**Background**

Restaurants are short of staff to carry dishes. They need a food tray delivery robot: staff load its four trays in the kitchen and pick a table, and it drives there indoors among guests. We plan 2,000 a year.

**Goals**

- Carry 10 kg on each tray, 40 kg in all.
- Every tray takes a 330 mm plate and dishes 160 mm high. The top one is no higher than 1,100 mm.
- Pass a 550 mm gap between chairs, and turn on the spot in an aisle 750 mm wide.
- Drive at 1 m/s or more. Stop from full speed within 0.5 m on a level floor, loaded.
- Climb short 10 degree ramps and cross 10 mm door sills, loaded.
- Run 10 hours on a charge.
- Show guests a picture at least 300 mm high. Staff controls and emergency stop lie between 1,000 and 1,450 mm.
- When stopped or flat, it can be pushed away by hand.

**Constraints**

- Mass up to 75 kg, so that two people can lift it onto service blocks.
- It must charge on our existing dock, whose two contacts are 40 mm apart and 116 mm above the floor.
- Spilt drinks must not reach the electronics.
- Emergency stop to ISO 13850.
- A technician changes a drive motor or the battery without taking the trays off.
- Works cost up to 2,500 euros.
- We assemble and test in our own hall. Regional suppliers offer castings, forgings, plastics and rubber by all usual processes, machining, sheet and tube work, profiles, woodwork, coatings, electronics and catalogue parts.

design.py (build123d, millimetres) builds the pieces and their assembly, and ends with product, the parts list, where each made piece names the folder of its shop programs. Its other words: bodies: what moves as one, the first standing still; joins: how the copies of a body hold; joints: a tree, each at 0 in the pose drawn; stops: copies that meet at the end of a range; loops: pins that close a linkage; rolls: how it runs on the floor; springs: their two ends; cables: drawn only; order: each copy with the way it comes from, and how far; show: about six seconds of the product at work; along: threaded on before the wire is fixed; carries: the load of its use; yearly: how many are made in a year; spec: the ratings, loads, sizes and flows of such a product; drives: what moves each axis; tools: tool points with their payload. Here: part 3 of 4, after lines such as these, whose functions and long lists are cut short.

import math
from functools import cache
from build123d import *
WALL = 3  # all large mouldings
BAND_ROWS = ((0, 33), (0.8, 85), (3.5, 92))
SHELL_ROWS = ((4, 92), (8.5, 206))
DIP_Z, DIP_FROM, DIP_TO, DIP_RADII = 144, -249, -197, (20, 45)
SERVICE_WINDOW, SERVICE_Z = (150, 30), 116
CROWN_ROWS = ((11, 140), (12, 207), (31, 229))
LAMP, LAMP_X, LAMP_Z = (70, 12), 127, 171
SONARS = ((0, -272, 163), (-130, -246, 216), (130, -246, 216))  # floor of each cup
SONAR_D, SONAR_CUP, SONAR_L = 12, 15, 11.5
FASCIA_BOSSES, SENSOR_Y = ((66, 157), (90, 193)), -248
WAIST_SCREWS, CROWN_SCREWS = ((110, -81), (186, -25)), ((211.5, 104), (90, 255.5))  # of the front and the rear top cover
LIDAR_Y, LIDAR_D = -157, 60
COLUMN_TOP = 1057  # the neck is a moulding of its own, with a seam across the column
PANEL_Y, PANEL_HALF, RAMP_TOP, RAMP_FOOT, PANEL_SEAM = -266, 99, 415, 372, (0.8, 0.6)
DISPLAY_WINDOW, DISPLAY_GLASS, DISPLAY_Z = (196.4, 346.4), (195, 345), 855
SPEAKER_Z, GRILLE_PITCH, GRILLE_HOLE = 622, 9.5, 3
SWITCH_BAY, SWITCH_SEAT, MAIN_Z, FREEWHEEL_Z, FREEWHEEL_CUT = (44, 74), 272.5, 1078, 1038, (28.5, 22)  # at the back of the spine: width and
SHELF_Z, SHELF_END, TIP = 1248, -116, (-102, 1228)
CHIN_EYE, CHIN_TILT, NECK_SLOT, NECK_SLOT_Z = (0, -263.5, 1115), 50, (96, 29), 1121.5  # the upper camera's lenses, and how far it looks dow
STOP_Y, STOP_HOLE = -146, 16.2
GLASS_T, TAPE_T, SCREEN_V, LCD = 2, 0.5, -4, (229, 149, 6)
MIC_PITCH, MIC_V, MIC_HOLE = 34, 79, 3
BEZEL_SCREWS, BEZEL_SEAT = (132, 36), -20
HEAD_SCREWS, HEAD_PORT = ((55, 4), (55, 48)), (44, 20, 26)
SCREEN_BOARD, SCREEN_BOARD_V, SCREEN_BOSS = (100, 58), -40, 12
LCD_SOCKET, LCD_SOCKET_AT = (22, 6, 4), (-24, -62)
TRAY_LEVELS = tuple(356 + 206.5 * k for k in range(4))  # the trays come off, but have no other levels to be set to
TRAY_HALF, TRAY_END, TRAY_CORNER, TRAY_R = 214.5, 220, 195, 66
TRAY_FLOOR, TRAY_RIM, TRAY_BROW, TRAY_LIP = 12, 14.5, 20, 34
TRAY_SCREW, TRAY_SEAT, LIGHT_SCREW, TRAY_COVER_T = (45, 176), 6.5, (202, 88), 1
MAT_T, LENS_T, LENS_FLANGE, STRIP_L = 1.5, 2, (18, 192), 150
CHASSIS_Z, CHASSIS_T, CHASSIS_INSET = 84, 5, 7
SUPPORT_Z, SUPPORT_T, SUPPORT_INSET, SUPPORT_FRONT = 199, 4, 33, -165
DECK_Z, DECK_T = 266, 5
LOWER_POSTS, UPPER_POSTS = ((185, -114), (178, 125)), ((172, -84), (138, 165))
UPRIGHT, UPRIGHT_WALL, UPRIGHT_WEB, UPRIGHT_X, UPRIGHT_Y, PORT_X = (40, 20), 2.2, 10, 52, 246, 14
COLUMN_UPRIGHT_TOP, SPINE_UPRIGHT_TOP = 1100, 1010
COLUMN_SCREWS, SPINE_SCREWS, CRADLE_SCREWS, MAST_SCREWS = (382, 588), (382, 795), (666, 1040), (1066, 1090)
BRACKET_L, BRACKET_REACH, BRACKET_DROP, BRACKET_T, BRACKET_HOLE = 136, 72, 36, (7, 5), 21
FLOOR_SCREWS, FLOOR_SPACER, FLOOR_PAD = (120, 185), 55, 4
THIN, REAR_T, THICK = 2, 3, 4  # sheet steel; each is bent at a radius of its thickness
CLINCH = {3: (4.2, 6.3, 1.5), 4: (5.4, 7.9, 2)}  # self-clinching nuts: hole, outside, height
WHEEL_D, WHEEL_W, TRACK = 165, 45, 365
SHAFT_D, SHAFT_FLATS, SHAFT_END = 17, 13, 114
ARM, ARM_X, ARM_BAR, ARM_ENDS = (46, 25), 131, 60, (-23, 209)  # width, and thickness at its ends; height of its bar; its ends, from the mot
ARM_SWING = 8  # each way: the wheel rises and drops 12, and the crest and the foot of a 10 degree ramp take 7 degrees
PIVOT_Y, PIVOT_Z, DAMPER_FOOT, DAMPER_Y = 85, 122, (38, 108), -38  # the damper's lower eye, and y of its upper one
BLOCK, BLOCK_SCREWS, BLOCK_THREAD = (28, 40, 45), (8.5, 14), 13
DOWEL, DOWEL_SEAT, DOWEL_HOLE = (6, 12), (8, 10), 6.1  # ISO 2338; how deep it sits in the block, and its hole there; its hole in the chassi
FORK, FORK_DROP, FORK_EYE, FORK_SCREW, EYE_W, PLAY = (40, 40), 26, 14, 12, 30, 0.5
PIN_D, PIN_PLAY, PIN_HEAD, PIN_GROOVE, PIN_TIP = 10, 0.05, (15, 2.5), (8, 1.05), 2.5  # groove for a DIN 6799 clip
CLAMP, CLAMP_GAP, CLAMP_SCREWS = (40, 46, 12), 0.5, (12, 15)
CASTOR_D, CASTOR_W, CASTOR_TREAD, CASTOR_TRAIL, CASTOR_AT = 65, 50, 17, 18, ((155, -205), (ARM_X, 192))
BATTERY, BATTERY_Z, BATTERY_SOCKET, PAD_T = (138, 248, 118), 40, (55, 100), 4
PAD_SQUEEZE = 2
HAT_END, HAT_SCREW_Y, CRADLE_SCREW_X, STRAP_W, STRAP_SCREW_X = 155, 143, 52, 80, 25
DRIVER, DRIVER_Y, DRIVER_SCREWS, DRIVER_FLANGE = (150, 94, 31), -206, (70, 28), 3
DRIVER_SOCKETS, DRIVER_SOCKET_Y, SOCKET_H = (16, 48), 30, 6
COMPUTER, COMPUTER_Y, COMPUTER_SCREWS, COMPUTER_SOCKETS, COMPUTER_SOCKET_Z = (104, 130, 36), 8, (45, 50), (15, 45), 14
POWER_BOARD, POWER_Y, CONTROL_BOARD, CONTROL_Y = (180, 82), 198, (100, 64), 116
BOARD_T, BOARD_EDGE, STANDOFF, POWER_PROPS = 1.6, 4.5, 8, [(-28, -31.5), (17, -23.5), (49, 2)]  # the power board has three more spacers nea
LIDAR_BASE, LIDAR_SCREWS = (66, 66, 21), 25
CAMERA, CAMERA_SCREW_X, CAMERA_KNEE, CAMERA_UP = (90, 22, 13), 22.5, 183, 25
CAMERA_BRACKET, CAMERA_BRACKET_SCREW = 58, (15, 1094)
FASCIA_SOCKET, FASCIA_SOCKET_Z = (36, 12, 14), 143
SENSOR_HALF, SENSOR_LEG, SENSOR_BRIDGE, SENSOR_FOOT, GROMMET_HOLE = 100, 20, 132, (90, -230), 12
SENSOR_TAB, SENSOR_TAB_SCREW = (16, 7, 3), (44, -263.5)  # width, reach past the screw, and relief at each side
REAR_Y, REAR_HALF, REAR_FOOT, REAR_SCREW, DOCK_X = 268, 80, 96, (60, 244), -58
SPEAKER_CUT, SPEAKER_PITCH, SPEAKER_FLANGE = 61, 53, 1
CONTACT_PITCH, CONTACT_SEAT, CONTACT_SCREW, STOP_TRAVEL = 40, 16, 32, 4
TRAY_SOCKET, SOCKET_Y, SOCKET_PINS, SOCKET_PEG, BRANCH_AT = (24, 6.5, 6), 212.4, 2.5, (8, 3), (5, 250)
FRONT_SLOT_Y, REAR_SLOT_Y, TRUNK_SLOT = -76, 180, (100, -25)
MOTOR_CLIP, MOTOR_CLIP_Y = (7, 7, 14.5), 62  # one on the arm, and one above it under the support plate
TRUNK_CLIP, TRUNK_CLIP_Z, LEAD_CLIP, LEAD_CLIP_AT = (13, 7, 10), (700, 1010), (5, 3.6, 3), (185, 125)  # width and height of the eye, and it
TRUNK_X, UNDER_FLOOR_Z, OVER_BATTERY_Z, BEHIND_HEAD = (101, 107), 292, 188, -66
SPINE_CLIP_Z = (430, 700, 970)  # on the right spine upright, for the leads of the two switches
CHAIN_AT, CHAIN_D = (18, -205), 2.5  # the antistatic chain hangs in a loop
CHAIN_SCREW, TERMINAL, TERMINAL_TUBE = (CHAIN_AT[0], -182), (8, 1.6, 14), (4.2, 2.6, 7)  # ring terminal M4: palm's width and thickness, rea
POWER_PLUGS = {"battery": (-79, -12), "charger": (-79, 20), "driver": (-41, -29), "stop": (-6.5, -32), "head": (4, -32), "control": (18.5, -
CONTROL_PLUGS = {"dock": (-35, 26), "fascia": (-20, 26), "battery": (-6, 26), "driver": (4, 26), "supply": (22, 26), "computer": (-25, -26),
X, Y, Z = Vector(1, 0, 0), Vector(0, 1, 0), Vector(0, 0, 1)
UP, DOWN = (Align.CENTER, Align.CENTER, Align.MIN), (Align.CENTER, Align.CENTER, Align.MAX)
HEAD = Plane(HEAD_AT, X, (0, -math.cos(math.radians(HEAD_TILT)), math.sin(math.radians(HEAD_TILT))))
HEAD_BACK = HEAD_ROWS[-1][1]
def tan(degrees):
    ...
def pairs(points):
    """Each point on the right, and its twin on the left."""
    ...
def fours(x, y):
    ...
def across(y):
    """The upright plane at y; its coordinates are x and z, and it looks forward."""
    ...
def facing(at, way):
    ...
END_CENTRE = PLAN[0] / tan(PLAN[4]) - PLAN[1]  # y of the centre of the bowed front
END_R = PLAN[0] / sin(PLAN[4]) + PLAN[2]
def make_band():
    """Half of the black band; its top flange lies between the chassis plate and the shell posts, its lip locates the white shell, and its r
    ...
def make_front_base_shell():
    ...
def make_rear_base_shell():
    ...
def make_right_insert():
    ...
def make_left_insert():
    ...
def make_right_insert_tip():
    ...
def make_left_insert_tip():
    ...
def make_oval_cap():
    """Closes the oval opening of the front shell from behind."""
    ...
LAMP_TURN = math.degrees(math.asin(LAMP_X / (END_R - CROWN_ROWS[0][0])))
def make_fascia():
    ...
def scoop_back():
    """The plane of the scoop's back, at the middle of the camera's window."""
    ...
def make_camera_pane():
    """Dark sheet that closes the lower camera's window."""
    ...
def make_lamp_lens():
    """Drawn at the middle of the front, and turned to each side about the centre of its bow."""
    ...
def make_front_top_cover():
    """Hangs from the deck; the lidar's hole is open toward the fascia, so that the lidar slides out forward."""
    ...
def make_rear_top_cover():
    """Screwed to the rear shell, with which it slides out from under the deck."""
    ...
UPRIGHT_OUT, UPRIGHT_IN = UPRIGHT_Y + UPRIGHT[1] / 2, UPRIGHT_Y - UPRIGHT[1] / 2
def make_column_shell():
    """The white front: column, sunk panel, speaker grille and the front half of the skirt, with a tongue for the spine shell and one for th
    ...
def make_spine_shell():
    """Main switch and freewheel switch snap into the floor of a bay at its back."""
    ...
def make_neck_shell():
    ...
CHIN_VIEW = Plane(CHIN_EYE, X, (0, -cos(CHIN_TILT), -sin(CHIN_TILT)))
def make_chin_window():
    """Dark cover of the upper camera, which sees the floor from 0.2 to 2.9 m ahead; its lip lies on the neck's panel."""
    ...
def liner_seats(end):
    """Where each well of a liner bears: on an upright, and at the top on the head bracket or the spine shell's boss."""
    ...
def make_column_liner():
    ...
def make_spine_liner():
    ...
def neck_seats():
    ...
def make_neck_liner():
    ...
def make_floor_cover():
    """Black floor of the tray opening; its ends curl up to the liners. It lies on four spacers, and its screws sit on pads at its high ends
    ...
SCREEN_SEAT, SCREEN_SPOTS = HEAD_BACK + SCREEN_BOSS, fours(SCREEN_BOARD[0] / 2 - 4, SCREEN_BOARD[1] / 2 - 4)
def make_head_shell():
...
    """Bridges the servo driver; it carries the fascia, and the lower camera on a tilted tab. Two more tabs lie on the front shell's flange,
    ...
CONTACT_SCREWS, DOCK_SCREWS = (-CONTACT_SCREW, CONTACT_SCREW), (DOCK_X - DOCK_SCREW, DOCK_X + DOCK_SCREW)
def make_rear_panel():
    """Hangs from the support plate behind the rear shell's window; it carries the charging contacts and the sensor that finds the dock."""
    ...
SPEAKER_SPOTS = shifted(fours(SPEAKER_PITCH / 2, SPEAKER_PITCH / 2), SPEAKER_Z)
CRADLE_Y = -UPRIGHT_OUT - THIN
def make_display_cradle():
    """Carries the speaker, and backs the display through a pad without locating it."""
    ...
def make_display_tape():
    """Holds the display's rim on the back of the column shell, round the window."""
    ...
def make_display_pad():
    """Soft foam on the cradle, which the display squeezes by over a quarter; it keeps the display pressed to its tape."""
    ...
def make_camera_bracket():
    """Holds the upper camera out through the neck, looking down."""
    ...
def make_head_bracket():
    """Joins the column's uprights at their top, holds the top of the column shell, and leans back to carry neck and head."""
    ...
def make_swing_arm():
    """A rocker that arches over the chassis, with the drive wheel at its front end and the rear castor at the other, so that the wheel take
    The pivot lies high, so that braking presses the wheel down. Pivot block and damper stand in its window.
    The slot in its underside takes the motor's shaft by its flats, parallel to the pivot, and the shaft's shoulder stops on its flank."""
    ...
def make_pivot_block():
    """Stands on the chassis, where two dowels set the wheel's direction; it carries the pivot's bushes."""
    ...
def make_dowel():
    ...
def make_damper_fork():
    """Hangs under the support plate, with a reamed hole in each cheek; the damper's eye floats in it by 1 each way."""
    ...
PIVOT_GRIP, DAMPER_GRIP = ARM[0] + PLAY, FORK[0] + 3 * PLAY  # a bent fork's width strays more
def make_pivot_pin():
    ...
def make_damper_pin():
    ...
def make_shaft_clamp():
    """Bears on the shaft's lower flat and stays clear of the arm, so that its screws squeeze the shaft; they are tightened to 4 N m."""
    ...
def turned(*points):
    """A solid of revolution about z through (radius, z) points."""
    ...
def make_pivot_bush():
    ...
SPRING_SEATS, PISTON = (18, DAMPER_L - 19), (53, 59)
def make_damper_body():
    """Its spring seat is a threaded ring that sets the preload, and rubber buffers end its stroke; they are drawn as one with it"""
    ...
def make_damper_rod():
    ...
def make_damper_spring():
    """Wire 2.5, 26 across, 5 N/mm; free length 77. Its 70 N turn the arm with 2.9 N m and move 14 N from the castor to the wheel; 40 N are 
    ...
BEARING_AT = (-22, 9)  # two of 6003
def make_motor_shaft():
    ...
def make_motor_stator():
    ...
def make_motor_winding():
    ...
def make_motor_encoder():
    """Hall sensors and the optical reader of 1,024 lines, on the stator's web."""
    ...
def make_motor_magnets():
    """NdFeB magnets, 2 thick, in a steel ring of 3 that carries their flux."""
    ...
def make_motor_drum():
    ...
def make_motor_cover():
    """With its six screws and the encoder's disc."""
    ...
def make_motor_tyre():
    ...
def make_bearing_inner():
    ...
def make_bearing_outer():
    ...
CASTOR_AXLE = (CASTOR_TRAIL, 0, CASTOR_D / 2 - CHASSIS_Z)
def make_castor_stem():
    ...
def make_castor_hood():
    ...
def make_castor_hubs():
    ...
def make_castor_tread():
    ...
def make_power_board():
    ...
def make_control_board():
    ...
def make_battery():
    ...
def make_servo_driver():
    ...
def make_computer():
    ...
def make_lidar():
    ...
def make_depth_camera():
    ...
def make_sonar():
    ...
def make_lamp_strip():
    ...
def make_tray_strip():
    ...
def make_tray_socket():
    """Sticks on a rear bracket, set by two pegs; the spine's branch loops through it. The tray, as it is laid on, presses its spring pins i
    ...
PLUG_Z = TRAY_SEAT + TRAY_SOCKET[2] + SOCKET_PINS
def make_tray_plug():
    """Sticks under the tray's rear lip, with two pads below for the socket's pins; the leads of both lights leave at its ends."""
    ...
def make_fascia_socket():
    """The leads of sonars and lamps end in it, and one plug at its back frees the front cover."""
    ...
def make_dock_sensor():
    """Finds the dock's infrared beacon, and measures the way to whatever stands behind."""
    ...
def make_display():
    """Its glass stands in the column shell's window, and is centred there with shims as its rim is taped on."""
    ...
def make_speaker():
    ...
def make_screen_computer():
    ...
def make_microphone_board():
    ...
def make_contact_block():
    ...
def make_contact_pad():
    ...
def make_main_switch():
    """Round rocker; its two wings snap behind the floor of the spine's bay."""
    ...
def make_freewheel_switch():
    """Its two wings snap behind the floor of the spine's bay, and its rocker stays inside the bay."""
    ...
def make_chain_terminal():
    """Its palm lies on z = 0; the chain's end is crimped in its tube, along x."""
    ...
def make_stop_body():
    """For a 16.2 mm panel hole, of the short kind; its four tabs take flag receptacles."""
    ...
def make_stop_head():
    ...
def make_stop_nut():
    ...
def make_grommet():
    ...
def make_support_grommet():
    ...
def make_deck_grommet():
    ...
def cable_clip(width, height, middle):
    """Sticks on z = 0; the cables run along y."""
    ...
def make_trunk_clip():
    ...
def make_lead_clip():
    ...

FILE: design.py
def make_arm_clip():
    return cable_clip(*MOTOR_CLIP)


def clinch_nut(d):
    hole, outside, height = CLINCH[d]
    return turned((d / 2, -0.9), (hole / 2, -0.9), (hole / 2, 0), (outside / 2, 0), (outside / 2, height), (d / 2, height))


def make_sensor_nut():
    return clinch_nut(4)


def make_speaker_nut():
    return clinch_nut(3)


def spacer(d, flats, length):
    with BuildPart() as part:
        with BuildSketch():
            RegularPolygon(flats / 2, 6, major_radius=False)
        extrude(amount=length)
        Cylinder(d / 2, 6, align=DOWN)
        with Locations((0, 0, length)):
            Hole(d / 2, 2 * d)
    return part.part


def make_standoff():
    return spacer(3, 5.5, STANDOFF)


def make_floor_spacer():
    return spacer(4, 7, FLOOR_SPACER)


def make_castor_nut():
    with BuildPart() as nut:
        with BuildSketch():
            RegularPolygon(8, 6, major_radius=False)
        extrude(amount=8.4)
        Cylinder(7.5, 11.4, align=UP)
        Hole(5)
    return nut.part


def make_pin_clip():
    with BuildPart() as clip:
        with BuildSketch():
            Circle(8)
            Circle(PIN_GROOVE[0] / 2, mode=Mode.SUBTRACT)
            with Locations((-5, 0)):
                Rectangle(10, 6.5, mode=Mode.SUBTRACT)
        extrude(amount=1)
    return clip.part


def screw(standard, d, length):
    """ISO 4762 cap, ISO 7380 button, ISO 10642 countersunk, or a pan head that cuts its own thread."""
    r = d / 2
    tip = 0.2 * r if standard == "TAPPING" else 0.78 * r
    shank = ((0, -length), (tip, -length), (r, -length + (0.8 * d if standard == "TAPPING" else 0.11 * d)))
    head = {"ISO4762": ((r, 0), (d * 5 / 6, 0), (d * 5 / 6, 0.9 * d), (0.75 * d, d), (0, d)),
            "ISO7380": ((r, 0), (0.95 * d, 0), (0.95 * d, 0.08 * d), (0.78 * d, 0.32 * d), (0.42 * d, 0.55 * d), (0, 0.55 * d)),
            "ISO10642": ((r, -0.62 * d), (1.12 * d, 0), (0, 0)),
            "TAPPING": ((r, 0), (0.94 * d, 0), (0.94 * d, 0.48 * d), (0.63 * d, 0.83 * d), (0, 0.83 * d))}[standard]
    with BuildPart() as part:
        add(turned(*shank, *head))
        with BuildSketch(Plane.XY.offset(head[-1][1])):
            if standard == "TAPPING":
                Rectangle(d, 0.22 * d)
                Rectangle(0.22 * d, d)
            else:
                RegularPolygon(0.31 * d, 6, major_radius=False)
        extrude(amount=-0.4 * d, mode=Mode.SUBTRACT)
    return part.part

# ---------------------------------------------------------------- where the copies stand; the right side comes first

SIDES = (1, -1)
SIDE_NAMES = ("right", "left")
POWER_AT, CONTROL_AT = Vector(0, POWER_Y, CHASSIS_TOP + STANDOFF), Vector(0, CONTROL_Y, SUPPORT_TOP + STANDOFF)
CASTORS = [Pos(x, y, CHASSIS_Z) * Rot(0, 0, 0 if y < 0 else 90) for x, y in pairs(CASTOR_AT)]
ARMS = [Pos(s * ARM_X, 0, 0) for s in SIDES]
DAMPERS = [Plane((s * ARM_X, *DAMPER_FOOT), X, (0, DAMPER_Y - DAMPER_FOOT[0], DAMPER_TOP - DAMPER_FOOT[1])).location for s in SIDES]
WHEELS = [Plane((s * TRACK / 2, 0, AXLE_Z), s * Y, s * X).location for s in SIDES]
MOTOR_LEAD_X = ARM_X - ARM[0] / 2 - MOTOR_CLIP[2]
LAMPS = [Pos(0, END_CENTRE) * Rot(0, 0, s * LAMP_TURN) * Pos(0, -END_CENTRE) for s in SIDES]
HALVES = [Rot(0, 0, 0), Rot(0, 0, 180)]
TRAYS = [Pos(0, 0, z) for z in TRAY_LEVELS]
CAMERAS = [CAMERA_SEAT.location, CHIN_VIEW.offset(-CAMERA[2]).location]
STRIP_X = TRAY_HALF - 8.5
PINS = [(PIVOT_Y, PIVOT_Z, ARM[0], PIVOT_GRIP), (*DAMPER_FOOT, ARM[0], PIVOT_GRIP), (DAMPER_Y, DAMPER_TOP, FORK[0], DAMPER_GRIP)]
DISPLAY_AT = across(PANEL_Y + WALL + TAPE_T).location * Pos(0, DISPLAY_Z)


def pin_places(y, z, width, _):
    return [facing((s * (ARM_X + width / 2), y, z), s * X) for s in SIDES]


def clip_places(y, z, width, grip):
    """The pivot's clip is pushed on from above, the damper's from the front."""
    return [Plane((s * (ARM_X + width / 2 - grip - 1), y, z), Z if y == PIVOT_Y else -Y, s * X).location for s in SIDES]


def heads(spots, z, way):
    """Screws whose heads bear at the height z, and look along way."""
    return [facing((x, y, z), way) for x, y in spots]


def wall_heads(spots, y, way):
    return [facing((x, y, z), way) for x, z in spots]


def well_heads(seats, way):
    return [facing(Vector(seat) + way * WALL, way) for seat in seats]


CAP, BUTTON, SUNK, TAPPING = "ISO4762", "ISO7380", "ISO10642", "TAPPING"
SCREWS = {
    "Clamp screw with thread lock": ((CAP, 6, 25), [arm * at for arm in ARMS for at in heads(fours(*CLAMP_SCREWS), AXLE_Z - SHAFT_FLATS / 2 - CLAMP[2], -Z)]),
    "Pivot screw with thread lock": ((BUTTON, 5, 16), heads(on_both_arms(fours(*BLOCK_SCREWS), PIVOT_Y), CHASSIS_Z, -Z)),
    "Damper screw with thread lock": ((BUTTON, 4, 8), heads(on_both_arms(FORK_SPOTS, DAMPER_Y), SUPPORT_TOP, Z)),
    "Post screw with thread lock": ((CAP, 6, 16), heads(pairs(LOWER_POSTS), CHASSIS_Z, -Z) + heads(pairs(LOWER_POSTS), SUPPORT_TOP, Z) + heads(pairs(UPPER_POSTS), SUPPORT_Z, -Z) + heads(pairs(UPPER_POSTS), DECK_TOP, Z)),
    "Cradle screw with thread lock": ((BUTTON, 5, 8), heads(fours(CRADLE_SCREW_X, HAT_SCREW_Y), CHASSIS_Z - THIN, -Z)),
    "Strap screw": ((BUTTON, 4, 8), heads(fours(STRAP_SCREW_X, HAT_SCREW_Y), CHASSIS_TOP + THIN, Z)),
    "Driver screw with thread lock": ((BUTTON, 4, 8), heads(DRIVER_SPOTS, CHASSIS_TOP + DRIVER_FLANGE, Z)),
    "Board screw": ((BUTTON, 3, 6), heads(board_holes(POWER_BOARD, POWER_Y), POWER_AT.Z + BOARD_T, Z) + heads(board_holes(CONTROL_BOARD, CONTROL_Y), CONTROL_AT.Z + BOARD_T, Z)),
    "Band screw with locking patch": ((BUTTON, 4, 16), heads(SHELL_SPOTS, CHASSIS_Z, -Z)),
    "Unit screw": ((BUTTON, 4, 10), heads(COMPUTER_SPOTS + LIDAR_SPOTS, SUPPORT_Z, -Z)),
    "Panel screw with thread lock": ((BUTTON, 4, 8), heads(pairs([REAR_SCREW]), SUPPORT_Z - REAR_T, -Z)),
    "Contact screw": ((BUTTON, 4, 10), wall_heads([(x, SERVICE_Z) for x in CONTACT_SCREWS + DOCK_SCREWS], REAR_Y - REAR_T, -Y)),
    "Shell screw with locking patch": ((SUNK, 4, 10), heads(SHELL_SPOTS + BAND_SPOTS, SHELL_ROWS[-1][1], Z) + heads(BAND_SPOTS, BAND_ROWS[-1][1] - WALL, -Z)),
    "Rear cover screw": ((TAPPING, 3.5, 13), heads(pairs(CROWN_SCREWS), SHELL_ROWS[-1][1] - WALL, -Z)),
    "Camera screw": ((BUTTON, 3, 6), [camera * at for camera in CAMERAS for at in heads(pairs([(CAMERA_SCREW_X, 0)]), -THIN, -Z)]),
    "Camera bracket screw": ((BUTTON, 4, 8), wall_heads(pairs([CAMERA_BRACKET_SCREW]), -UPRIGHT_IN - THIN, -Y)),
    "Fascia screw": ((TAPPING, 3.5, 13), wall_heads(pairs(FASCIA_BOSSES), SENSOR_Y + THIN, Y)),
    "Sensor screw": ((BUTTON, 4, 10), heads(pairs([SENSOR_FOOT]), CHASSIS_Z, -Z)),
    "Tab screw": ((BUTTON, 4, 8), heads(pairs([SENSOR_TAB_SCREW]), DIP_Z - WALL, -Z)),
    "Chain screw": ((BUTTON, 4, 6), heads(pairs([CHAIN_SCREW]), CHASSIS_Z - TERMINAL[1], -Z)),
    "Front cover screw": ((TAPPING, 3.5, 13), heads(pairs(WAIST_SCREWS), DECK_TOP, Z)),
    "Deck screw with thread lock": ((SUNK, 5, 20), heads(PORT_SPOTS, DECK_Z, -Z)),
    "Foot screw with thread lock": ((SUNK, 5, 12), heads(fours(*TRAY_SCREW), DECK_Z, -Z)),
    "Bracket screw with thread lock": ((BUTTON, 5, 16), [half * at for half in HALVES for at in wall_heads(pairs([(UPRIGHT_X, z) for z in BRACKET_SCREWS]), UPRIGHT_IN - BRACKET_T[1], -Y)]),
    "Mast screw with thread lock": ((BUTTON, 5, 16), wall_heads(pairs([(UPRIGHT_X, z) for z in MAST_SCREWS]), THICK - UPRIGHT_IN, Y)),
    "Display screw": ((BUTTON, 4, 8), wall_heads(pairs([(UPRIGHT_X, z) for z in CRADLE_SCREWS]), CRADLE_Y, -Y)),
    "Speaker screw": ((BUTTON, 3, 6), wall_heads(SPEAKER_SPOTS, CRADLE_Y - SPEAKER_FLANGE, -Y)),
    "Lug screw": ((BUTTON, 4, 6), heads(LUG_SPOTS, DECK_TOP + THIN, Z)),
    "Floor screw": ((BUTTON, 4, 10), heads(fours(*FLOOR_SCREWS), DECK_TOP + FLOOR_SPACER + FLOOR_PAD, Z)),
    "Liner screw": ((TAPPING, 3.5, 25), well_heads(liner_seats(-1)[:4], Y) + well_heads(liner_seats(1)[:4], -Y)),
    "Column screw": ((TAPPING, 3.5, 19), well_heads(liner_seats(-1)[4:], Y)),
    "Spine screw": ((TAPPING, 3.5, 13), well_heads(liner_seats(1)[4:], -Y)),
    "Neck screw": ((BUTTON, 4, 8), well_heads(neck_seats(), Y)),
    "Head screw": ((BUTTON, 4, 10), [HEAD.location * at for at in heads(pairs(HEAD_SCREWS), HEAD_BACK + WALL, Z)]),
    "Screen screw": ((TAPPING, 2.9, 9.5), [HEAD.location * at for at in heads(shifted(SCREEN_SPOTS, SCREEN_BOARD_V), SCREEN_SEAT + BOARD_T, Z)]),
    "Bezel screw": ((TAPPING, 2.9, 9.5), [HEAD.location * at for at in heads(fours(*BEZEL_SCREWS), BEZEL_SEAT, -Z)]),
    "Lens screw": ((TAPPING, 3.5, 9.5), [at for z in TRAY_LEVELS for at in heads(fours(*LIGHT_SCREW), z, -Z)]),
    "Tray screw": ((SUNK, 5, 12), [at for z in TRAY_LEVELS for at in heads(fours(*TRAY_SCREW), z + TRAY_FLOOR, Z)]),
}


def placed(piece, places):
    return [place * piece for place in places]


def screws(name):
    kind, places = SCREWS[name]
    return placed(screw(*kind), places)


def both(x, y, z):
    return [Pos(s * x, y, z) for s in SIDES]


if __name__ == "__main__":
    assembly = Compound(children=[
        Pos() * make_chassis(),  # Chassis-1
        Pos() * make_support_plate(),  # Support plate-1
        Pos() * make_deck(),  # Deck-1
        *placed(make_lower_post(), [Pos(x, y, CHASSIS_TOP) for x, y in pairs(LOWER_POSTS)]),  # Lower post
        *placed(make_upper_post(), [Pos(x, y, SUPPORT_TOP) for x, y in pairs(UPPER_POSTS)]),  # Upper post
        *placed(make_shell_post(), [Pos(x, y, BAND_ROWS[-1][1]) for x, y in SHELL_SPOTS + BAND_SPOTS]),  # Shell post
        *placed(make_column_upright(), both(UPRIGHT_X, -UPRIGHT_Y, DECK_TOP)),  # Column upright
        *placed(make_spine_upright(), both(UPRIGHT_X, UPRIGHT_Y, DECK_TOP)),  # Spine upright
        *placed(make_tray_bracket(), [half * Pos(0, UPRIGHT_IN, DECK_TOP) * Rot(0, 180, 0) for half in HALVES]),  # Foot bracket
        *placed(make_tray_bracket(), [half * Pos(0, UPRIGHT_IN, z) for half in HALVES for z in BRACKET_SEATS]),  # Tray bracket
        Pos() * make_battery_cradle(),  # Battery cradle-1
        Pos() * make_battery_strap(),  # Battery strap-1
        Pos(0, 0, BATTERY_Z + BATTERY[2] - PAD_SQUEEZE) * make_battery_pad(),  # Battery pad-1
        Pos() * make_sensor_bracket(),  # Sensor bracket-1
        Pos() * make_rear_panel(),  # Rear panel-1
        Pos() * make_display_cradle(),  # Display cradle-1
        Pos() * make_head_bracket(),  # Head bracket-1
        Pos() * make_camera_bracket(),  # Camera bracket-1
        *placed(make_skirt_lug(), LUGS),  # Skirt lug
        *placed(make_swing_arm(), ARMS),  # Swing arm
        *placed(make_pivot_block(), both(ARM_X, PIVOT_Y, CHASSIS_TOP)),  # Pivot block
        *placed(make_dowel(), heads(on_both_arms(DOWEL_SPOTS, PIVOT_Y), CHASSIS_TOP + DOWEL_SEAT[0], -Z)),  # Dowel
        *placed(make_damper_fork(), both(ARM_X, DAMPER_Y, SUPPORT_Z)),  # Damper fork
        *placed(make_pivot_bush(), [facing((s * (ARM_X + k * BLOCK[0] / 2), PIVOT_Y, PIVOT_Z), s * k * X) for s in SIDES for k in SIDES]),  # Pivot bush
        *placed(make_pivot_pin(), pin_places(*PINS[0]) + pin_places(*PINS[1])),  # Pivot pin
        *placed(make_damper_pin(), pin_places(*PINS[2])),  # Damper pin
        *placed(make_pin_clip(), [at for row in PINS for at in clip_places(*row)]),  # Pin clip
        *placed(make_damper_body(), DAMPERS),  # Damper body
        *placed(make_damper_rod(), DAMPERS),  # Damper rod
        *placed(make_damper_spring(), [at * Pos(0, 0, SPRING_SEATS[0]) for at in DAMPERS]),  # Damper spring
        *placed(make_shaft_clamp(), both(ARM_X, 0, AXLE_Z - SHAFT_FLATS / 2)),  # Shaft clamp
        *placed(make_arm_clip(), [arm * Pos(-s * ARM[0] / 2, MOTOR_CLIP_Y, PIVOT_Z) * Rot(0, -90 * s, 0) for s, arm in zip(SIDES, ARMS)]),  # Arm clip
        *placed(make_arm_clip(), [at * Rot(0, 180, 0) for at in both(MOTOR_LEAD_X, MOTOR_CLIP_Y, SUPPORT_Z)]),  # Plate clip
        *placed(make_motor_shaft(), WHEELS),  # Motor shaft
        *placed(make_motor_stator(), WHEELS),  # Motor stator
        *placed(make_motor_winding(), WHEELS),  # Motor winding
        *placed(make_motor_encoder(), WHEELS),  # Motor encoder
        *placed(make_motor_magnets(), WHEELS),  # Motor rotor
        *placed(make_motor_drum(), WHEELS),  # Motor drum
        *placed(make_motor_cover(), WHEELS),  # Motor cover
        *placed(make_motor_tyre(), WHEELS),  # Tyre
        *placed(make_bearing_inner(), [at * Pos(0, 0, z) for at in WHEELS for z in BEARING_AT]),  # Bearing inner ring
        *placed(make_bearing_outer(), [at * Pos(0, 0, z) for at in WHEELS for z in BEARING_AT]),  # Bearing outer ring
        *placed(make_castor_stem(), CASTORS),  # Castor stem
        *placed(make_castor_hood(), CASTORS),  # Castor hood
        *placed(make_castor_hubs(), [at * facing(CASTOR_AXLE, Y) for at in CASTORS]),  # Castor wheel
        *placed(make_castor_tread(), [at * facing(CASTOR_AXLE, Y) * Pos(0, 0, s * (CASTOR_W - CASTOR_TREAD) / 2) for at in CASTORS for s in SIDES]),  # Castor tread
        *placed(make_castor_nut(), [at * Pos(0, 0, CHASSIS_T) for at in CASTORS[:2]]),  # Castor nut
        Pos(0, 0, BATTERY_Z) * make_battery(),  # Battery-1
        Pos(0, DRIVER_Y, CHASSIS_TOP) * make_servo_driver(),  # Servo driver-1
        Pos(0, COMPUTER_Y, SUPPORT_TOP) * make_computer(),  # Navigation computer-1
        Pos(POWER_AT) * make_power_board(),  # Power board-1
        Pos(CONTROL_AT) * make_control_board(),  # Control board-1
        *placed(make_standoff(), heads(board_holes(POWER_BOARD, POWER_Y), CHASSIS_TOP, Z) + heads(board_holes(CONTROL_BOARD, CONTROL_Y), SUPPORT_TOP, Z)),  # Standoff
        *placed(make_floor_spacer(), heads(fours(*FLOOR_SCREWS), DECK_TOP, Z)),  # Floor spacer
        Pos(0, LIDAR_Y, SUPPORT_TOP) * make_lidar(),  # Lidar-1
        *placed(make_depth_camera(), CAMERAS),  # Depth camera
        across(SENSOR_Y + THIN / 2).location * Pos(0, SONARS[0][2]) * make_grommet(),  # Grommet-1
        *placed(make_chain_terminal(), [Plane((x, y, CHASSIS_Z), -Y, -Z).location for x, y in pairs([CHAIN_SCREW])]),  # Chain terminal
        *placed(make_support_grommet(), [Pos(0, y, SUPPORT_Z) for y in (FRONT_SLOT_Y, REAR_SLOT_Y)]),  # Support grommet
        *placed(make_deck_grommet(), [Pos(x, y, DECK_Z) * Rot(0, 0, 90) for x, y in pairs([TRUNK_SLOT])]),  # Deck grommet
        *placed(make_trunk_clip(), [Plane((x, -UPRIGHT_OUT, z), X, Y).location for x, z in pairs([(sum(TRUNK_X) / 2, z) for z in TRUNK_CLIP_Z])] + [Plane((UPRIGHT_X - UPRIGHT[0] / 2, UPRIGHT_Y, z), Y, -X).location for z in SPINE_CLIP_Z]),  # Trunk clip
        *placed(make_lead_clip(), [Plane((x, y, z + TRAY_FLOOR - WALL), X, -Z).location for z in TRAY_LEVELS for x, y in pairs([LEAD_CLIP_AT])]),  # Lead clip
        *placed(make_sensor_nut(), [Pos(at) for at in pairs(SENSOR_NUTS)]),  # Sensor nut
        *placed(make_speaker_nut(), wall_heads(SPEAKER_SPOTS, -UPRIGHT_OUT, Y)),  # Speaker nut
        *placed(make_sonar(), [facing(at, -Y) for at in SONARS]),  # Ultrasonic sensor
        Plane((0, SENSOR_Y + THIN, FASCIA_SOCKET_Z), X, Y).location * make_fascia_socket(),  # Fascia socket-1
        Plane((DOCK_X, REAR_Y, SERVICE_Z), X, Y).location * make_dock_sensor(),  # Dock sensor-1
        Plane((0, REAR_Y, SERVICE_Z), X, Y).location * make_contact_block(),  # Contact block-1
        *placed(make_contact_pad(), [Plane((s * CONTACT_PITCH / 2, REAR_Y + CONTACT_SEAT, SERVICE_Z), X, Y).location for s in SIDES]),  # Charging contact
        Plane((0, SWITCH_SEAT, MAIN_Z), X, Y).location * make_main_switch(),  # Main switch-1
        Plane((0, SWITCH_SEAT, FREEWHEEL_Z), X, Y).location * make_freewheel_switch(),  # Freewheel switch-1
        DISPLAY_AT * make_display_tape(),  # Display tape-1
        DISPLAY_AT * make_display(),  # Display-1
        across(CRADLE_Y).location * Pos(0, DISPLAY_Z) * make_display_pad(),  # Display pad-1
        across(CRADLE_Y).location * Pos(0, SPEAKER_Z) * make_speaker(),  # Speaker-1
        Pos(0, STOP_Y, SHELF_Z) * make_stop_body(),  # Stop switch-1
        Pos(0, STOP_Y, SHELF_Z) * make_stop_head(),  # Stop button-1
        Pos(0, STOP_Y, SHELF_Z - WALL) * make_stop_nut(),  # Stop nut-1
        *placed(make_band(), HALVES),  # Band
        Pos() * make_front_base_shell(),  # Front base shell-1
        Pos() * make_rear_base_shell(),  # Rear base shell-1
        Pos() * make_right_insert(),  # Right insert-1
        Pos() * make_left_insert(),  # Left insert-1
        Pos() * make_right_insert_tip(),  # Right insert tip-1
        Pos() * make_left_insert_tip(),  # Left insert tip-1
        Pos() * make_oval_cap(),  # Oval cap-1
        Pos() * make_fascia(),  # Fascia-1
        scoop_back().location * make_camera_pane(),  # Camera pane-1
        *placed(make_lamp_lens(), LAMPS),  # Lamp lens
        *placed(make_lamp_strip(), LAMPS),  # Lamp strip
        Pos() * make_front_top_cover(),  # Front top cover-1
        Pos() * make_rear_top_cover(),  # Rear top cover-1
        Pos() * make_column_shell(),  # Column shell-1
        Pos() * make_spine_shell(),  # Spine shell-1
        Pos() * make_neck_shell(),  # Neck shell-1
        Pos() * make_chin_window(),  # Chin window-1
        Pos() * make_column_liner(),  # Column liner-1
        Pos() * make_spine_liner(),  # Spine liner-1
        Pos() * make_neck_liner(),  # Neck liner-1
        Pos() * make_floor_cover(),  # Floor cover-1
        HEAD.location * make_head_shell(),  # Head shell-1
        HEAD.location * make_head_bezel(),  # Head bezel-1
        HEAD.location * make_screen_tape(),  # Screen tape-1
        HEAD.location * make_touch_screen(),  # Touch screen-1
        HEAD.location * Pos(0, SCREEN_BOARD_V, SCREEN_SEAT) * make_screen_computer(),  # Screen computer-1
        HEAD.location * Pos(0, MIC_V, BEZEL_LEDGE[1]) * make_microphone_board(),  # Microphone array-1
        *placed(make_tray(), TRAYS),  # Tray
        *placed(make_tray_cover(), TRAYS),  # Tray cover
        *placed(make_tray_plug(), [at * Pos(0, SOCKET_Y, PLUG_Z) for at in TRAYS]),  # Tray plug
        *placed(make_tray_lens(), [at * half for at in TRAYS for half in HALVES]),  # Tray lens
        *placed(make_tray_strip(), [at * half * Pos(STRIP_X, 0, LENS_T) for at in TRAYS for half in HALVES]),  # Tray strip
        *placed(make_tray_mat(), [at * Pos(0, 0, TRAY_FLOOR) for at in TRAYS]),  # Tray mat
        *placed(make_tray_socket(), [Pos(0, SOCKET_Y, z) for z in BRACKET_SEATS]),  # Tray socket
        *screws("Clamp screw with thread lock"),  # Clamp screw with thread lock
        *screws("Pivot screw with thread lock"),  # Pivot screw with thread lock
        *screws("Damper screw with thread lock"),  # Damper screw with thread lock
        *screws("Post screw with thread lock"),  # Post screw with thread lock
        *screws("Cradle screw with thread lock"),  # Cradle screw with thread lock
        *screws("Strap screw"),  # Strap screw
        *screws("Driver screw with thread lock"),  # Driver screw with thread lock
        *screws("Board screw"),  # Board screw
        *screws("Band screw with locking patch"),  # Band screw with locking patch
        *screws("Unit screw"),  # Unit screw
        *screws("Panel screw with thread lock"),  # Panel screw with thread lock
        *screws("Contact screw"),  # Contact screw
        *screws("Shell screw with locking patch"),  # Shell screw with locking patch
        *screws("Rear cover screw"),  # Rear cover screw
        *screws("Camera screw"),  # Camera screw
        *screws("Camera bracket screw"),  # Camera bracket screw
        *screws("Fascia screw"),  # Fascia screw
        *screws("Sensor screw"),  # Sensor screw
        *screws("Tab screw"),  # Tab screw
        *screws("Chain screw"),  # Chain screw
        *screws("Front cover screw"),  # Front cover screw
        *screws("Deck screw with thread lock"),  # Deck screw with thread lock
        *screws("Foot screw with thread lock"),  # Foot screw with thread lock
        *screws("Bracket screw with thread lock"),  # Bracket screw with thread lock
        *screws("Mast screw with thread lock"),  # Mast screw with thread lock
        *screws("Display screw"),  # Display screw
        *screws("Speaker screw"),  # Speaker screw
        *screws("Lug screw"),  # Lug screw
        *screws("Floor screw"),  # Floor screw
        *screws("Liner screw"),  # Liner screw
        *screws("Column screw"),  # Column screw
        *screws("Spine screw"),  # Spine screw
        *screws("Neck screw"),  # Neck screw
        *screws("Head screw"),  # Head screw
        *screws("Screen screw"),  # Screen screw
        *screws("Bezel screw"),  # Bezel screw
        *screws("Lens screw"),  # Lens screw
        *screws("Tray screw"),  # Tray screw
    ])


# ---------------------------------------------------------------- product

WHITE, BLACK, MATT, OPAL, FRAME = "#efefec plastic", "#131315 plastic", "#222224 plastic", "#a9c0ff plastic", "#1c1c1e paint"
STEEL, STRONG_STEEL, BAR, SECTION = "mild steel S235", "structural steel S355", "aluminium 6061-T6", "aluminium 6063-T6"
HUB_SERVO = "hub servo motor 6.5 inch, 24 V 250 W, 5 N m, with Hall sensors and 1024-line encoder"
DAMPER = "coil-over damper, 100 between eyes, 12 stroke, threaded spring seat, end buffers"
CASTOR = "twin-wheel swivel castor 65, ball races, stem M10 x 20, 60 kg"
STOP = "emergency stop 16 mm, 30 mm head, 2 NC, 24 V 3 A"
CONTACTS = "charging contact block, 2 poles, 30 V 15 A"


def made(material, finish, *names):
    return {name: {"folder": name.lower().replace(" ", "_"), "material": material, "finish": finish} for name in names}


def bought(what, finish, material, grams, **more):
    return {"bought": what, "finish": finish, "material": material, "grams": grams, **more}


def thread(male, d, pitch, z0, z1):
    return {"male": male, "d": d, "pitch": pitch, "from": [0, 0, z0], "to": [0, 0, z1]}


def of(name, first, last=None):
    return [f"{name}-{k}" for k in range(first, (last or first) + 1)]


def xyz(point):
    return [round(v, 3) for v in Vector(point)]


def put(copies, way=None, travel=0):
    copies = [copies] if isinstance(copies, str) else copies
    return {"put": copies, **({"from": xyz(way), "travel": travel} if way else {})}


def led_in(copy, *moves):
    return {"put": [copy], "path": [xyz(move) for move in moves]}


def drive_in(name, first=1, last=None, deep=15):
    """Screws that go in side by side."""
    (_, _, length), places = SCREWS[name]
    return put(of(name, first, last or len(places)), Plane(places[first - 1]).z_dir, length + deep)


def group(name, *steps):
    return {"group": name, "steps": list(steps)}


def motor_parts(k):
    """The fixed and the turning parts of a hub servo."""
    return ([f"Motor {part}-{k}" for part in ("shaft", "stator", "winding", "encoder")] + of("Bearing inner ring", 2 * k - 1, 2 * k),
            [f"Motor {part}-{k}" for part in ("rotor", "drum", "cover")] + of("Tyre", k) + of("Bearing outer ring", 2 * k - 1, 2 * k))


def castor_parts(k):
    return [f"Castor stem-{k}", f"Castor hood-{k}", f"Castor wheel-{k}", *of("Castor tread", 2 * k - 1, 2 * k)]


CASTOR_NAMES = [f"{end} {side} castor" for end in ("front", "rear") for side in SIDE_NAMES]
bodies, joints, stops, loops, springs, rockers, drive_modules = {"frame": ["Chassis-1"], "stop button": ["Stop button-1"]}, [], [], [], [], [], []

for k, (s, side, strut) in enumerate(zip(SIDES, SIDE_NAMES, map(Plane, DAMPERS)), 1):
    arm, wheel, damper, rod = (f"{side} {part}" for part in ("arm", "wheel", "damper", "rod"))
    fixed, turning = motor_parts(k)
    low_eye = xyz(strut.origin)
    bodies |= {arm: [f"Swing arm-{k}", f"Shaft clamp-{k}", f"Arm clip-{k}", f"Castor stem-{k + 2}", *(f"{part}-{n}" for part in ("Pivot pin", "Pin clip") for n in (k, k + 2)), *of("Clamp screw with thread lock", 4 * k - 3, 4 * k), *fixed],
               wheel: turning, damper: [f"Damper body-{k}", f"Damper spring-{k}"], rod: [f"Damper rod-{k}"]}
    joints += [{"name": f"{side} suspension", "type": "hinge", "on": "frame", "moves": arm, "at": xyz((s * ARM_X, PIVOT_Y, PIVOT_Z)), "axis": [-1, 0, 0], "range": [-ARM_SWING, ARM_SWING], "holds_by": "load"},  # the floor, under wheel and castor
               {"name": wheel, "type": "hinge", "on": arm, "moves": wheel, "at": [s * TRACK / 2, 0, AXLE_Z], "axis": [1, 0, 0]},
               {"name": f"{damper} swing", "type": "hinge", "on": "frame", "moves": damper, "at": xyz((s * ARM_X, DAMPER_Y, DAMPER_TOP)), "axis": [1, 0, 0]},
               {"name": f"{damper} stroke", "type": "slide", "on": damper, "moves": rod, "at": low_eye, "axis": xyz(strut.z_dir)}]
    loops.append({"between": [rod, arm], "at": low_eye, "axis": [1, 0, 0]})
    stops += [{"joint": f"{side} suspension", "at": end, "between": [f"Damper rod-{k}", f"Damper body-{k}"]} for end in (-ARM_SWING, ARM_SWING)]
    springs.append({"copy": f"Damper spring-{k}", "from": [rod, xyz(strut.offset(SPRING_SEATS[0]).origin)], "to": [damper, xyz(strut.offset(SPRING_SEATS[1]).origin)]})
    rockers += [
        group(f"{side} pivot", put(f"Pivot block-{k}"), put(f"Pivot bush-{2 * k - 1}", s * X, 20), put(f"Pivot bush-{2 * k}", -s * X, 20), put(of("Dowel", 2 * k - 1, 2 * k), -Z, 20)),
        put(f"@{side} pivot", Z, 50), drive_in("Pivot screw with thread lock", 4 * k - 3, 4 * k),
        group(f"{side} rocker", put(f"Swing arm-{k}"), put([f"Damper {part}-{k}" for part in ("body", "rod", "spring")], Z, 50), put(f"Pivot pin-{k + 2}", s * X, 60), put(f"Pin clip-{k + 2}", -Y, 30), put(f"Arm clip-{k}", -s * X, 20)),
        put(f"@{side} rocker", Z, 90), put(f"Pivot pin-{k}", s * X, 70), put(f"Pin clip-{k}", Z, 40), put(castor_parts(k + 2), -Z, 40)]
    drive_modules += [put(f"Damper pin-{k}", s * X, 60), put(f"Pin clip-{k + 4}", -Y, 40), put(fixed + turning, -Z, 190), put(f"Shaft clamp-{k}", -Z, 60), drive_in("Clamp screw with thread lock", 4 * k - 3, 4 * k)]
for k, (name, at, carrier) in enumerate(zip(CASTOR_NAMES, CASTORS, ("frame", "frame", *(f"{side} arm" for side in SIDE_NAMES))), 1):
    axle = Plane(at * facing(CASTOR_AXLE, Y))
    bodies |= {name: castor_parts(k)[1:2], f"{name} wheel": castor_parts(k)[2:]}
    joints += [{"name": f"{name} swivel", "type": "hinge", "on": carrier, "moves": name, "at": xyz(at.position), "axis": [0, 0, 1]},
               {"name": f"{name} roll", "type": "hinge", "on": name, "moves": f"{name} wheel", "at": xyz(axle.origin), "axis": xyz(axle.z_dir)}]
joints.append({"name": "stop button", "type": "slide", "on": "frame", "moves": "stop button", "at": [0, STOP_Y, SHELF_Z], "axis": [0, 0, -1], "range": [0, STOP_TRAVEL], "holds_by": ["Stop button-1", "Stop switch-1"]})

# Service, with the robot on blocks. The base's covers slide off, each with its band and the front one with the fascia, after their screws are drawn from below; the front one comes 0.2 m on its leads' loops, and two plugs free it.
# That opens the boards, the fuse, the driver and the lidar. A motor drops out after its clamp's four screws, the battery after four more, and the computer's screws are reached through its bay.
# A tray lifts off its socket after four screws. Column and spine open from inside, with the trays off, and the floor cover slides out over the harness.
# The face lifts 0.18 m out of the head on the loops of its two leads, so that a hand reaches their plugs at the screen computer.
order = [
    put("Chassis-1"), *[put(castor_parts(k), -Z, 40) for k in (1, 2)], put(of("Castor nut", 1, 2), Z, 30),
    *rockers, put(of("Chain terminal", 1, 2), -Z, 20), drive_in("Chain screw"),
    group("strap", put("Battery strap-1"), put("Battery pad-1", -Z, 90)), put("@strap", Z, 120), drive_in("Strap screw"),
    put("Servo driver-1", Z, 120), drive_in("Driver screw with thread lock"), put(of("Standoff", 1, 7), Z, 20), put("Power board-1", Z, 120), drive_in("Board screw", 1, 7),
    put(of("Lower post", 1, 4), Z, 120), drive_in("Post screw with thread lock", 1, 4),
    group("rear panel", put("Rear panel-1"), put("Dock sensor-1", Y, 40), put(["Contact block-1", *of("Charging contact", 1, 2)], Y, 30), drive_in("Contact screw")),
    group("support", put("Support plate-1"), put(of("Support grommet", 1, 2), Z, 20), put(of("Damper fork", 1, 2) + of("Plate clip", 1, 2), -Z, 50), drive_in("Damper screw with thread lock"),
          put(of("Upper post", 1, 4), Z, 20), drive_in("Post screw with thread lock", 9, 12), put(["Navigation computer-1", "Lidar-1"], Z, 80), drive_in("Unit screw"),
          put(of("Standoff", 8, 11), Z, 20), put("Control board-1", Z, 70), drive_in("Board screw", 8, 11), put("@rear panel", -Z, 30), drive_in("Panel screw with thread lock")),
    put("@support", Z, 130), drive_in("Post screw with thread lock", 5, 8), *drive_modules,
    group("cradle", put("Display cradle-1"), put(of("Speaker nut", 1, 4) + of("Trunk clip", 1, 4), Y, 20), put(["Display pad-1", "Speaker-1"], -Y, 40), drive_in("Speaker screw")),
    group("upper camera", put("Camera bracket-1"), put("Depth camera-2", CHIN_VIEW.z_dir, 30), drive_in("Camera screw", 3, 4)),
    group("mast", put("Head bracket-1"), put("@upper camera", -Y, 30), drive_in("Camera bracket screw")),
    group("tower", put("Deck-1"), put(of("Deck grommet", 1, 2) + of("Floor spacer", 1, 4), Z, 20), put(of("Column upright", 1, 2) + of("Spine upright", 1, 2), Z, 20), put(of("Foot bracket", 1, 2), Z, 860), drive_in("Deck screw with thread lock"), drive_in("Foot screw with thread lock"),
          put(of("Tray bracket", 1, 4), -Y, 40), put(of("Tray bracket", 5, 8), Y, 40), drive_in("Bracket screw with thread lock", 1, 10), drive_in("Bracket screw with thread lock", 11, 20), put(of("Tray socket", 1, 4), Z, 20), put(of("Trunk clip", 5, 7), -X, 25),
          put("@cradle", -Y, 50), drive_in("Display screw"), put("@mast", Z, 80), drive_in("Mast screw with thread lock"), put("Front top cover-1", -Z, 70), drive_in("Front cover screw")),
    put("@tower", Z, 70), drive_in("Post screw with thread lock", 13, 16),
    group("column", put("Column shell-1"), put(of("Skirt lug", 1, 2), Y, 60), put("Display tape-1", Y, 60), put("Display-1", Y, 60)), put("@column", -Y, 310), drive_in("Lug screw", 1, 2),
    group("spine", put("Spine shell-1"), put(of("Skirt lug", 3, 4), -Y, 60), put(["Main switch-1", "Freewheel switch-1"], Y, 40)), put("@spine", Y, 310), drive_in("Lug screw", 3, 4),
    led_in("Floor cover-1", X * 480), drive_in("Floor screw"),
    led_in("Column liner-1", Y * 110, X * 420), drive_in("Liner screw", 1, 4), drive_in("Column screw", deep=60),
    led_in("Spine liner-1", -Y * 110, X * 420), drive_in("Liner screw", 5, 8), drive_in("Spine screw", deep=60),
    group("neck", put("Neck shell-1"), put("Chin window-1", -Y, 30), put(["Stop switch-1", "Stop button-1"], Z, 50), put("Stop nut-1", -Z, 60)), led_in("@neck", -Y * 20, Z * 220),
    group("head", put("Head shell-1"), put("Screen computer-1", HEAD.z_dir, 40), drive_in("Screen screw")), put("@head", HEAD.z_dir, 40), drive_in("Head screw"),
    put("Neck liner-1", Y, 160), drive_in("Neck screw", deep=80),
    group("face", put("Head bezel-1"), put("Screen tape-1", HEAD.z_dir, 20), put("Touch screen-1", HEAD.z_dir, 20), put("Microphone array-1", -HEAD.z_dir, 20)), put("@face", HEAD.z_dir, 30), drive_in("Bezel screw"),
]
for k in (1, 2, 3, 4):
    lights = [group(f"tray light {n}", put(f"Tray lens-{n}"), put(f"Tray strip-{n}", Z, 20)) for n in (2 * k - 1, 2 * k)]
    order += [*lights, group(f"tray {k}", put(f"Tray-{k}"), *[put("@" + light["group"], -Z, 30) for light in lights], drive_in("Lens screw", 4 * k - 3, 4 * k),
                                 put([*of("Lead clip", 2 * k - 1, 2 * k), f"Tray plug-{k}"], -Z, 40), put(f"Tray cover-{k}", -Z, 20)),
              led_in(f"@tray {k}", Z * 18, X * 480), drive_in("Tray screw", 4 * k - 3, 4 * k), led_in(f"Tray mat-{k}", Z * 30, X * 450)]
order += [
    put("Battery-1", -Z, 140), put("Battery cradle-1", -Z, 90), drive_in("Cradle screw with thread lock"),
    group("sensors", put("Sensor bracket-1"), put(of("Sensor nut", 1, 4), Z, 20), put(["Grommet-1", "Fascia socket-1"], Y, 40), put("Depth camera-1", CAMERA_SEAT.y_dir, 40), drive_in("Camera screw", 1, 2)),
    group("fascia", put("Fascia-1"), put("Camera pane-1", scoop_back().z_dir, 40), put(of("Lamp lens", 1, 2), Y, 90), put(of("Lamp strip", 1, 2), Y, 90), put(of("Ultrasonic sensor", 1, 3), Y, 90), put("@sensors", Y, 90), drive_in("Fascia screw")),
    group("front cover", put("Front base shell-1"), put("Oval cap-1", Y, 300), put("Right insert tip-1", X, 40), put("Left insert tip-1", -X, 40),
          put(of("Shell post", 1, 4) + of("Shell post", 9, 10), -Z, 120), drive_in("Shell screw with locking patch", 1, 4), drive_in("Shell screw with locking patch", 9, 10),
          put("@fascia", Z, 130), drive_in("Tab screw"), put("Band-1", -Z, 20), drive_in("Shell screw with locking patch", 13, 14)),
    put("@front cover", -Y, 320), drive_in("Band screw with locking patch", 1, 4), drive_in("Sensor screw"),
    group("rear cover", put("Rear base shell-1"), put("Right insert-1", X, 40), put("Left insert-1", -X, 40),
          put(of("Shell post", 5, 8) + of("Shell post", 11, 12), -Z, 120), drive_in("Shell screw with locking patch", 5, 8), drive_in("Shell screw with locking patch", 11, 12),
          put("Rear top cover-1", Z, 20), drive_in("Rear cover screw"), put("Band-2", -Z, 20), drive_in("Shell screw with locking patch", 15, 16)),
    put("@rear cover", Y, 320), drive_in("Band screw with locking patch", 5, 8),
]


def lead(d, *points, finish="black rubber", body="frame"):
    """A cable in straight runs through the points, with a bend of a little over three diameters at each corner."""
    corners = [Vector(p) for p in points]
    ways = [(b - a).normalized() for a, b in zip(corners, corners[1:])]
    through = [(corners[0], ways[0])]
    for corner, a, b in zip(corners[1:], ways, ways[1:]):
        back = 3.1 * d * tan(a.get_angle(b) / 2)
        through += [(corner - a * back, a), (corner + b * back, b)]
    through.append((corners[-1], ways[-1]))
    return {"d": d, "finish": finish, "through": [[body, xyz(at), xyz(way)] for at, way in through]}


def rising(x, y, z, top):
    return [(x, y, z), (x, y, top)]


def from_power(plug, top, shift=0):
    return rising(*(POWER_AT + Vector(*POWER_PLUGS[plug], BOARD_T + 9) + X * shift), top)


def from_control(plug, top):
    return rising(*(CONTROL_AT + Vector(*CONTROL_PLUGS[plug], BOARD_T + SOCKET_H)), top)


def from_battery(side, top, shift=0):
    return rising(side * BATTERY_SOCKET[0], BATTERY_SOCKET[1] + shift, BATTERY_Z + BATTERY[2] + SOCKET_H, top)


def to_driver(x, top):
    return rising(x, DRIVER_Y + DRIVER_SOCKET_Y, CHASSIS_TOP + DRIVER[2] + SOCKET_H, top)[::-1]


def from_computer(side, y, x):
    """Straight out of a socket as far as x, which leaves room for the plug."""
    return [(side * reach, COMPUTER_Y + y, PORT_Z) for reach in (COMPUTER[0] / 2 + 2, x)]


def motor_lead(s, side):
    """Out of the shaft and back along the arm, through its clip; it flexes in a bow round the pivot's axis, and runs forward under the support plate to the driver."""
    x, top = s * MOTOR_LEAD_X, SUPPORT_Z - MOTOR_CLIP[2]
    on_arm = lead(6.5, (s * SHAFT_END, 0, AXLE_Z), (x, 0, AXLE_Z), (x, 20, PIVOT_Z), (x, MOTOR_CLIP_Y + 8, PIVOT_Z), body=f"{side} arm")
    on_frame = lead(6.5, *rising(x, PIVOT_Y + 20, 157, top), (x, -20, top), (x, -110, 150), *to_driver(s * (MOTOR + 5), 150))
    return on_arm | {"through": on_arm["through"] + on_frame["through"]}


def up_from_power(plug, x, top):
    """Up through the support plate's rear slot."""
    return [*from_power(plug, POWER_AT.Z + 23), *rising(x, REAR_SLOT_Y + 6, SUPPORT_Z - 34, top)]


def forward(plug, to_y):
    """Down through the rear slot, and forward over the battery."""
    x, top = CONTROL_PLUGS[plug][0], CONTROL_AT.Z + 21
    return [*from_control(plug, top), *rising(x, REAR_SLOT_Y - 8, top, OVER_BATTERY_Z), (x, to_y, OVER_BATTERY_Z)]


def trunk(x, y, z, top=COLUMN_UPRIGHT_TOP):
    """Up through the deck, forward under the floor cover, and up the column beside the display."""
    return [*rising(x, y, z, UNDER_FLOOR_Z), *rising(x, -UPRIGHT_Y, UNDER_FLOOR_Z, top)]


def to_stop(x, y, z, tab):
    """Up the right trunk to a contact of the stop button."""
    turn = STOP_Y - 30 + tab
    return [*trunk(x, y, z), (x, turn, STOP_TABS), (tab, turn, STOP_TABS), (tab, STOP_Y - 4, STOP_TABS)]


def service_loop(side):
    """Slack over the servo driver, by which the front cover comes forward until a hand reaches its plugs."""
    return [(side * x, y, OVER_BATTERY_Z) for x, y in ((40, -110), (140, -135), (140, -175))]


def from_fascia(side, y, z):
    return [(side * x, SENSOR_Y + THIN + y, FASCIA_SOCKET_Z + z) for x in (FASCIA_SOCKET[0] / 2, 50)]


def in_head(*points):
    return [HEAD.from_local_coords(p) for p in points]


def into_head(u, x=None):
    """Through the head's port to the screen computer; from the trunk, if x is given."""
    behind = [(k, HEAD_PORT[2], BEHIND_HEAD) for k in (x, u) if k]
    return in_head(*behind, (u, HEAD_PORT[2], SCREEN_PORT[1]), (u, *SCREEN_PORT))


def down_from_head(u):
    return [*into_head(u)[::-1], *rising(u, THICK + 4 - UPRIGHT_IN, NECK_SLOT_Z + 14, COLUMN_TOP - 7)]


def tray_lead(z, side):
    """From the plug along the tray's rim, through its clip, to the light."""
    clip_x, clip_z = LEAD_CLIP_AT[0], TRAY_FLOOR - WALL - LEAD_CLIP[2]
    way = ((TRAY_SOCKET[0] / 2, SOCKET_Y, PLUG_Z + 5), (50, SOCKET_Y - 2, PLUG_Z + 5), (95, 203, 9), (140, 192, clip_z), (clip_x, 153, clip_z), (clip_x, 86, clip_z), (STRIP_X - 2, STRIP_L / 2 - 3, 4.2))
    return [(side * x, y, z + height) for x, y, height in way]


def to_socket(level, side):
    """From the spine forward over a bracket, through the tray's end notch."""
    return [(side * BRANCH_AT[0], y, BRACKET_SEATS[level] + 2.25) for y in (BRANCH_AT[1], SOCKET_Y + TRAY_SOCKET[1] / 2)]


def chain_end(side):
    """Forward out of its terminal, and down to the floor."""
    x, z = side * CHAIN_AT[0], CHASSIS_Z - TERMINAL_TUBE[0] / 2
    return [(x, CHAIN_SCREW[1] - TERMINAL[2], z), *rising(x, CHAIN_AT[1], z, CHAIN_D / 2)]


PORT_Z, STOP_TABS = SUPPORT_TOP + COMPUTER_SOCKET_Z, SHELF_Z - 21
SCREEN_PORT = (SCREEN_BOARD_V + SCREEN_BOARD[1] / 2, SCREEN_SEAT + 5)
LCD_PORT = (LCD_SOCKET_AT[1] + LCD_SOCKET[1] / 2, GLASS_BACK - LCD[2] - LCD_SOCKET[2] / 2)
(INNER, OUTER), (NEAR, FAR), (MIDDLE, MOTOR) = TRUNK_X, COMPUTER_SOCKETS, DRIVER_SOCKETS
CHIN_PLUG = [CHIN_VIEW.from_local_coords((-41, 0, -CAMERA[2] - reach)) for reach in (0, 17)]
FASCIA_PLUG = SENSOR_Y + THIN + FASCIA_SOCKET[2]
cables = [
    # Supply
    lead(7, *from_battery(-1, OVER_BATTERY_Z), *from_power("battery", OVER_BATTERY_Z)[::-1], finish="red rubber"),
    lead(4, *from_battery(1, 180, 5), *rising(58, REAR_SLOT_Y - 2, 180, 260), *rising(108, -10, 260, UNDER_FLOOR_Z), (108, 30, UNDER_FLOOR_Z), (104, 110, DECK_TOP + 9),
         (22, 205, 319.5), *rising(22, 242, 319.5, 1040), *rising(0, SWITCH_SEAT - 21, 1060, MAIN_Z - 4.4)),
    lead(5, (0, REAR_Y - 8, SERVICE_Z), (0, REAR_Y - 25, SERVICE_Z), (-45, REAR_Y - 28, 150), *from_power("charger", 150)[::-1], finish="red rubber"),
    lead(4, *up_from_power("computer", 36, 228), (OUTER, 120, 228), *from_computer(1, FAR, OUTER)[::-1]),
    lead(5, *up_from_power("control", 22, 239), *from_control("supply", 239)[::-1]),
    lead(4, *up_from_power("head", 4, 246), (INNER, 60, 246), *trunk(INNER, -15, 246), *into_head(17, INNER)),
    # Drives: power, the two motors, their windings to the braking diodes, the freewheel switch's two poles, CAN, and the stop button's two contacts
    lead(7, *from_power("driver", 174), *to_driver(-MIDDLE, 174), finish="red rubber"),
    *[motor_lead(s, side) for s, side in zip(SIDES, SIDE_NAMES)],
    *[lead(5, *from_power("motors", z, 3 * s), (x, 100, z), *to_driver(s * (MOTOR - 6), z)) for s, x, z in zip(SIDES, (70, 36), (170, 181))],
    lead(6.5, *up_from_power("freewheel", 45.5, 260), *rising(90, -35, 260, 305), (90, 30, 305), (84, 110, DECK_TOP + 10),
         (22, 195, 311.5), *rising(22, 249, 311.5, 985), *rising(0, SWITCH_SEAT - 22, 1015, FREEWHEEL_Z - 8.7)),
    lead(3.5, *forward("driver", -140), *to_driver(MIDDLE - 6, OVER_BATTERY_Z)),
    lead(3, *up_from_power("stop", -8, 253), (OUTER - 2, 90, 253), *to_stop(OUTER - 2, -30, 253, -3.5), finish="yellow rubber"),
    lead(3, *to_driver(MIDDLE + 6, OVER_BATTERY_Z)[::-1], *rising(MIDDLE + 6, FRONT_SLOT_Y, OVER_BATTERY_Z, 246), *to_stop(OUTER + 1.5, -40, 246, 3.5), finish="yellow rubber"),
    # Navigation computer: Ethernet, upper camera, lower camera, lidar, control board
    lead(4.5, *from_computer(-1, NEAR, INNER + 5), *trunk(-INNER, -22, 245), *into_head(-12, -INNER), finish="blue rubber"),
    lead(4, *from_computer(-1, -NEAR, OUTER + 4), *trunk(-OUTER, -12, 250, CHIN_PLUG[1].Z), *CHIN_PLUG[::-1]),
    lead(4, *from_computer(1, -FAR, OUTER), (OUTER, FRONT_SLOT_Y, 230), *rising(45, FRONT_SLOT_Y, 230, OVER_BATTERY_Z), *service_loop(1), *[CAMERA_SEAT.from_local_coords((41, 0, z)) for z in (-45, 0)]),
    lead(4, *from_computer(-1, -FAR, OUTER), (-OUTER, -97, PORT_Z), (0, -97, SUPPORT_TOP + 11), (0, LIDAR_Y + LIDAR_BASE[1] / 2 + 3, SUPPORT_TOP + 11)),
    lead(3.5, *from_control("computer", 236), (OUTER + 10, 80, 236), *from_computer(1, NEAR, OUTER + 10)[::-1]),
    # Control board: the battery's CAN, the dock sensor, the fascia with its sonars and lamps, and the spine's branch to the trays, which sags to a drip point over the deck
    lead(3, *forward("battery", 140), (20, 95, 176), *from_battery(1, 176, -5)[::-1]),
    lead(3.5, (DOCK_X, REAR_Y - 6, SERVICE_Z), *rising(DOCK_X, REAR_Y - 20, SERVICE_Z, 165), *rising(-40, REAR_SLOT_Y + 6, 165, 232), *from_control("dock", 232)[::-1]),
    lead(4, *forward("fascia", -70), *service_loop(-1), *rising(0, -205, OVER_BATTERY_Z, FASCIA_SOCKET_Z), (0, FASCIA_PLUG, FASCIA_SOCKET_Z)),
    lead(3, *rising(0, FASCIA_PLUG - 2, FASCIA_SOCKET_Z + FASCIA_SOCKET[1] / 2, SONARS[0][2]), Vector(SONARS[0]) + Y * SONAR_L),
    *[lead(3, *from_fascia(s, 11, 2), (x, y + SONAR_L + 25, z - 60), (x, y + SONAR_L + 15, z), (x, y + SONAR_L, z)) for s, (x, y, z) in zip(SIDES, SONARS[:0:-1])],
    *[lead(3, *from_fascia(s, 6, -2), *[(at * Pos(0, y, LAMP_Z)).position for y in (-245, END_CENTRE - END_R + CROWN_ROWS[0][0] + 6.8)]) for s, at in zip(SIDES, LAMPS)],
    lead(3.5, *from_control("trays", 244), (70, 85, 244), *rising(INNER - 8, -14, 244, UNDER_FLOOR_Z), (INNER - 8, 30, UNDER_FLOOR_Z), (70, 110, DECK_TOP + 6), (0, 195, 316), (*BRANCH_AT, 316), *to_socket(0, 1)),
    *[lead(3.5, *to_socket(k - 1, (-1) ** k)[::-1], *to_socket(k, (-1) ** k)) for k in (1, 2, 3)],
    *[lead(3, *tray_lead(z, s)) for z in TRAY_LEVELS for s in SIDES],
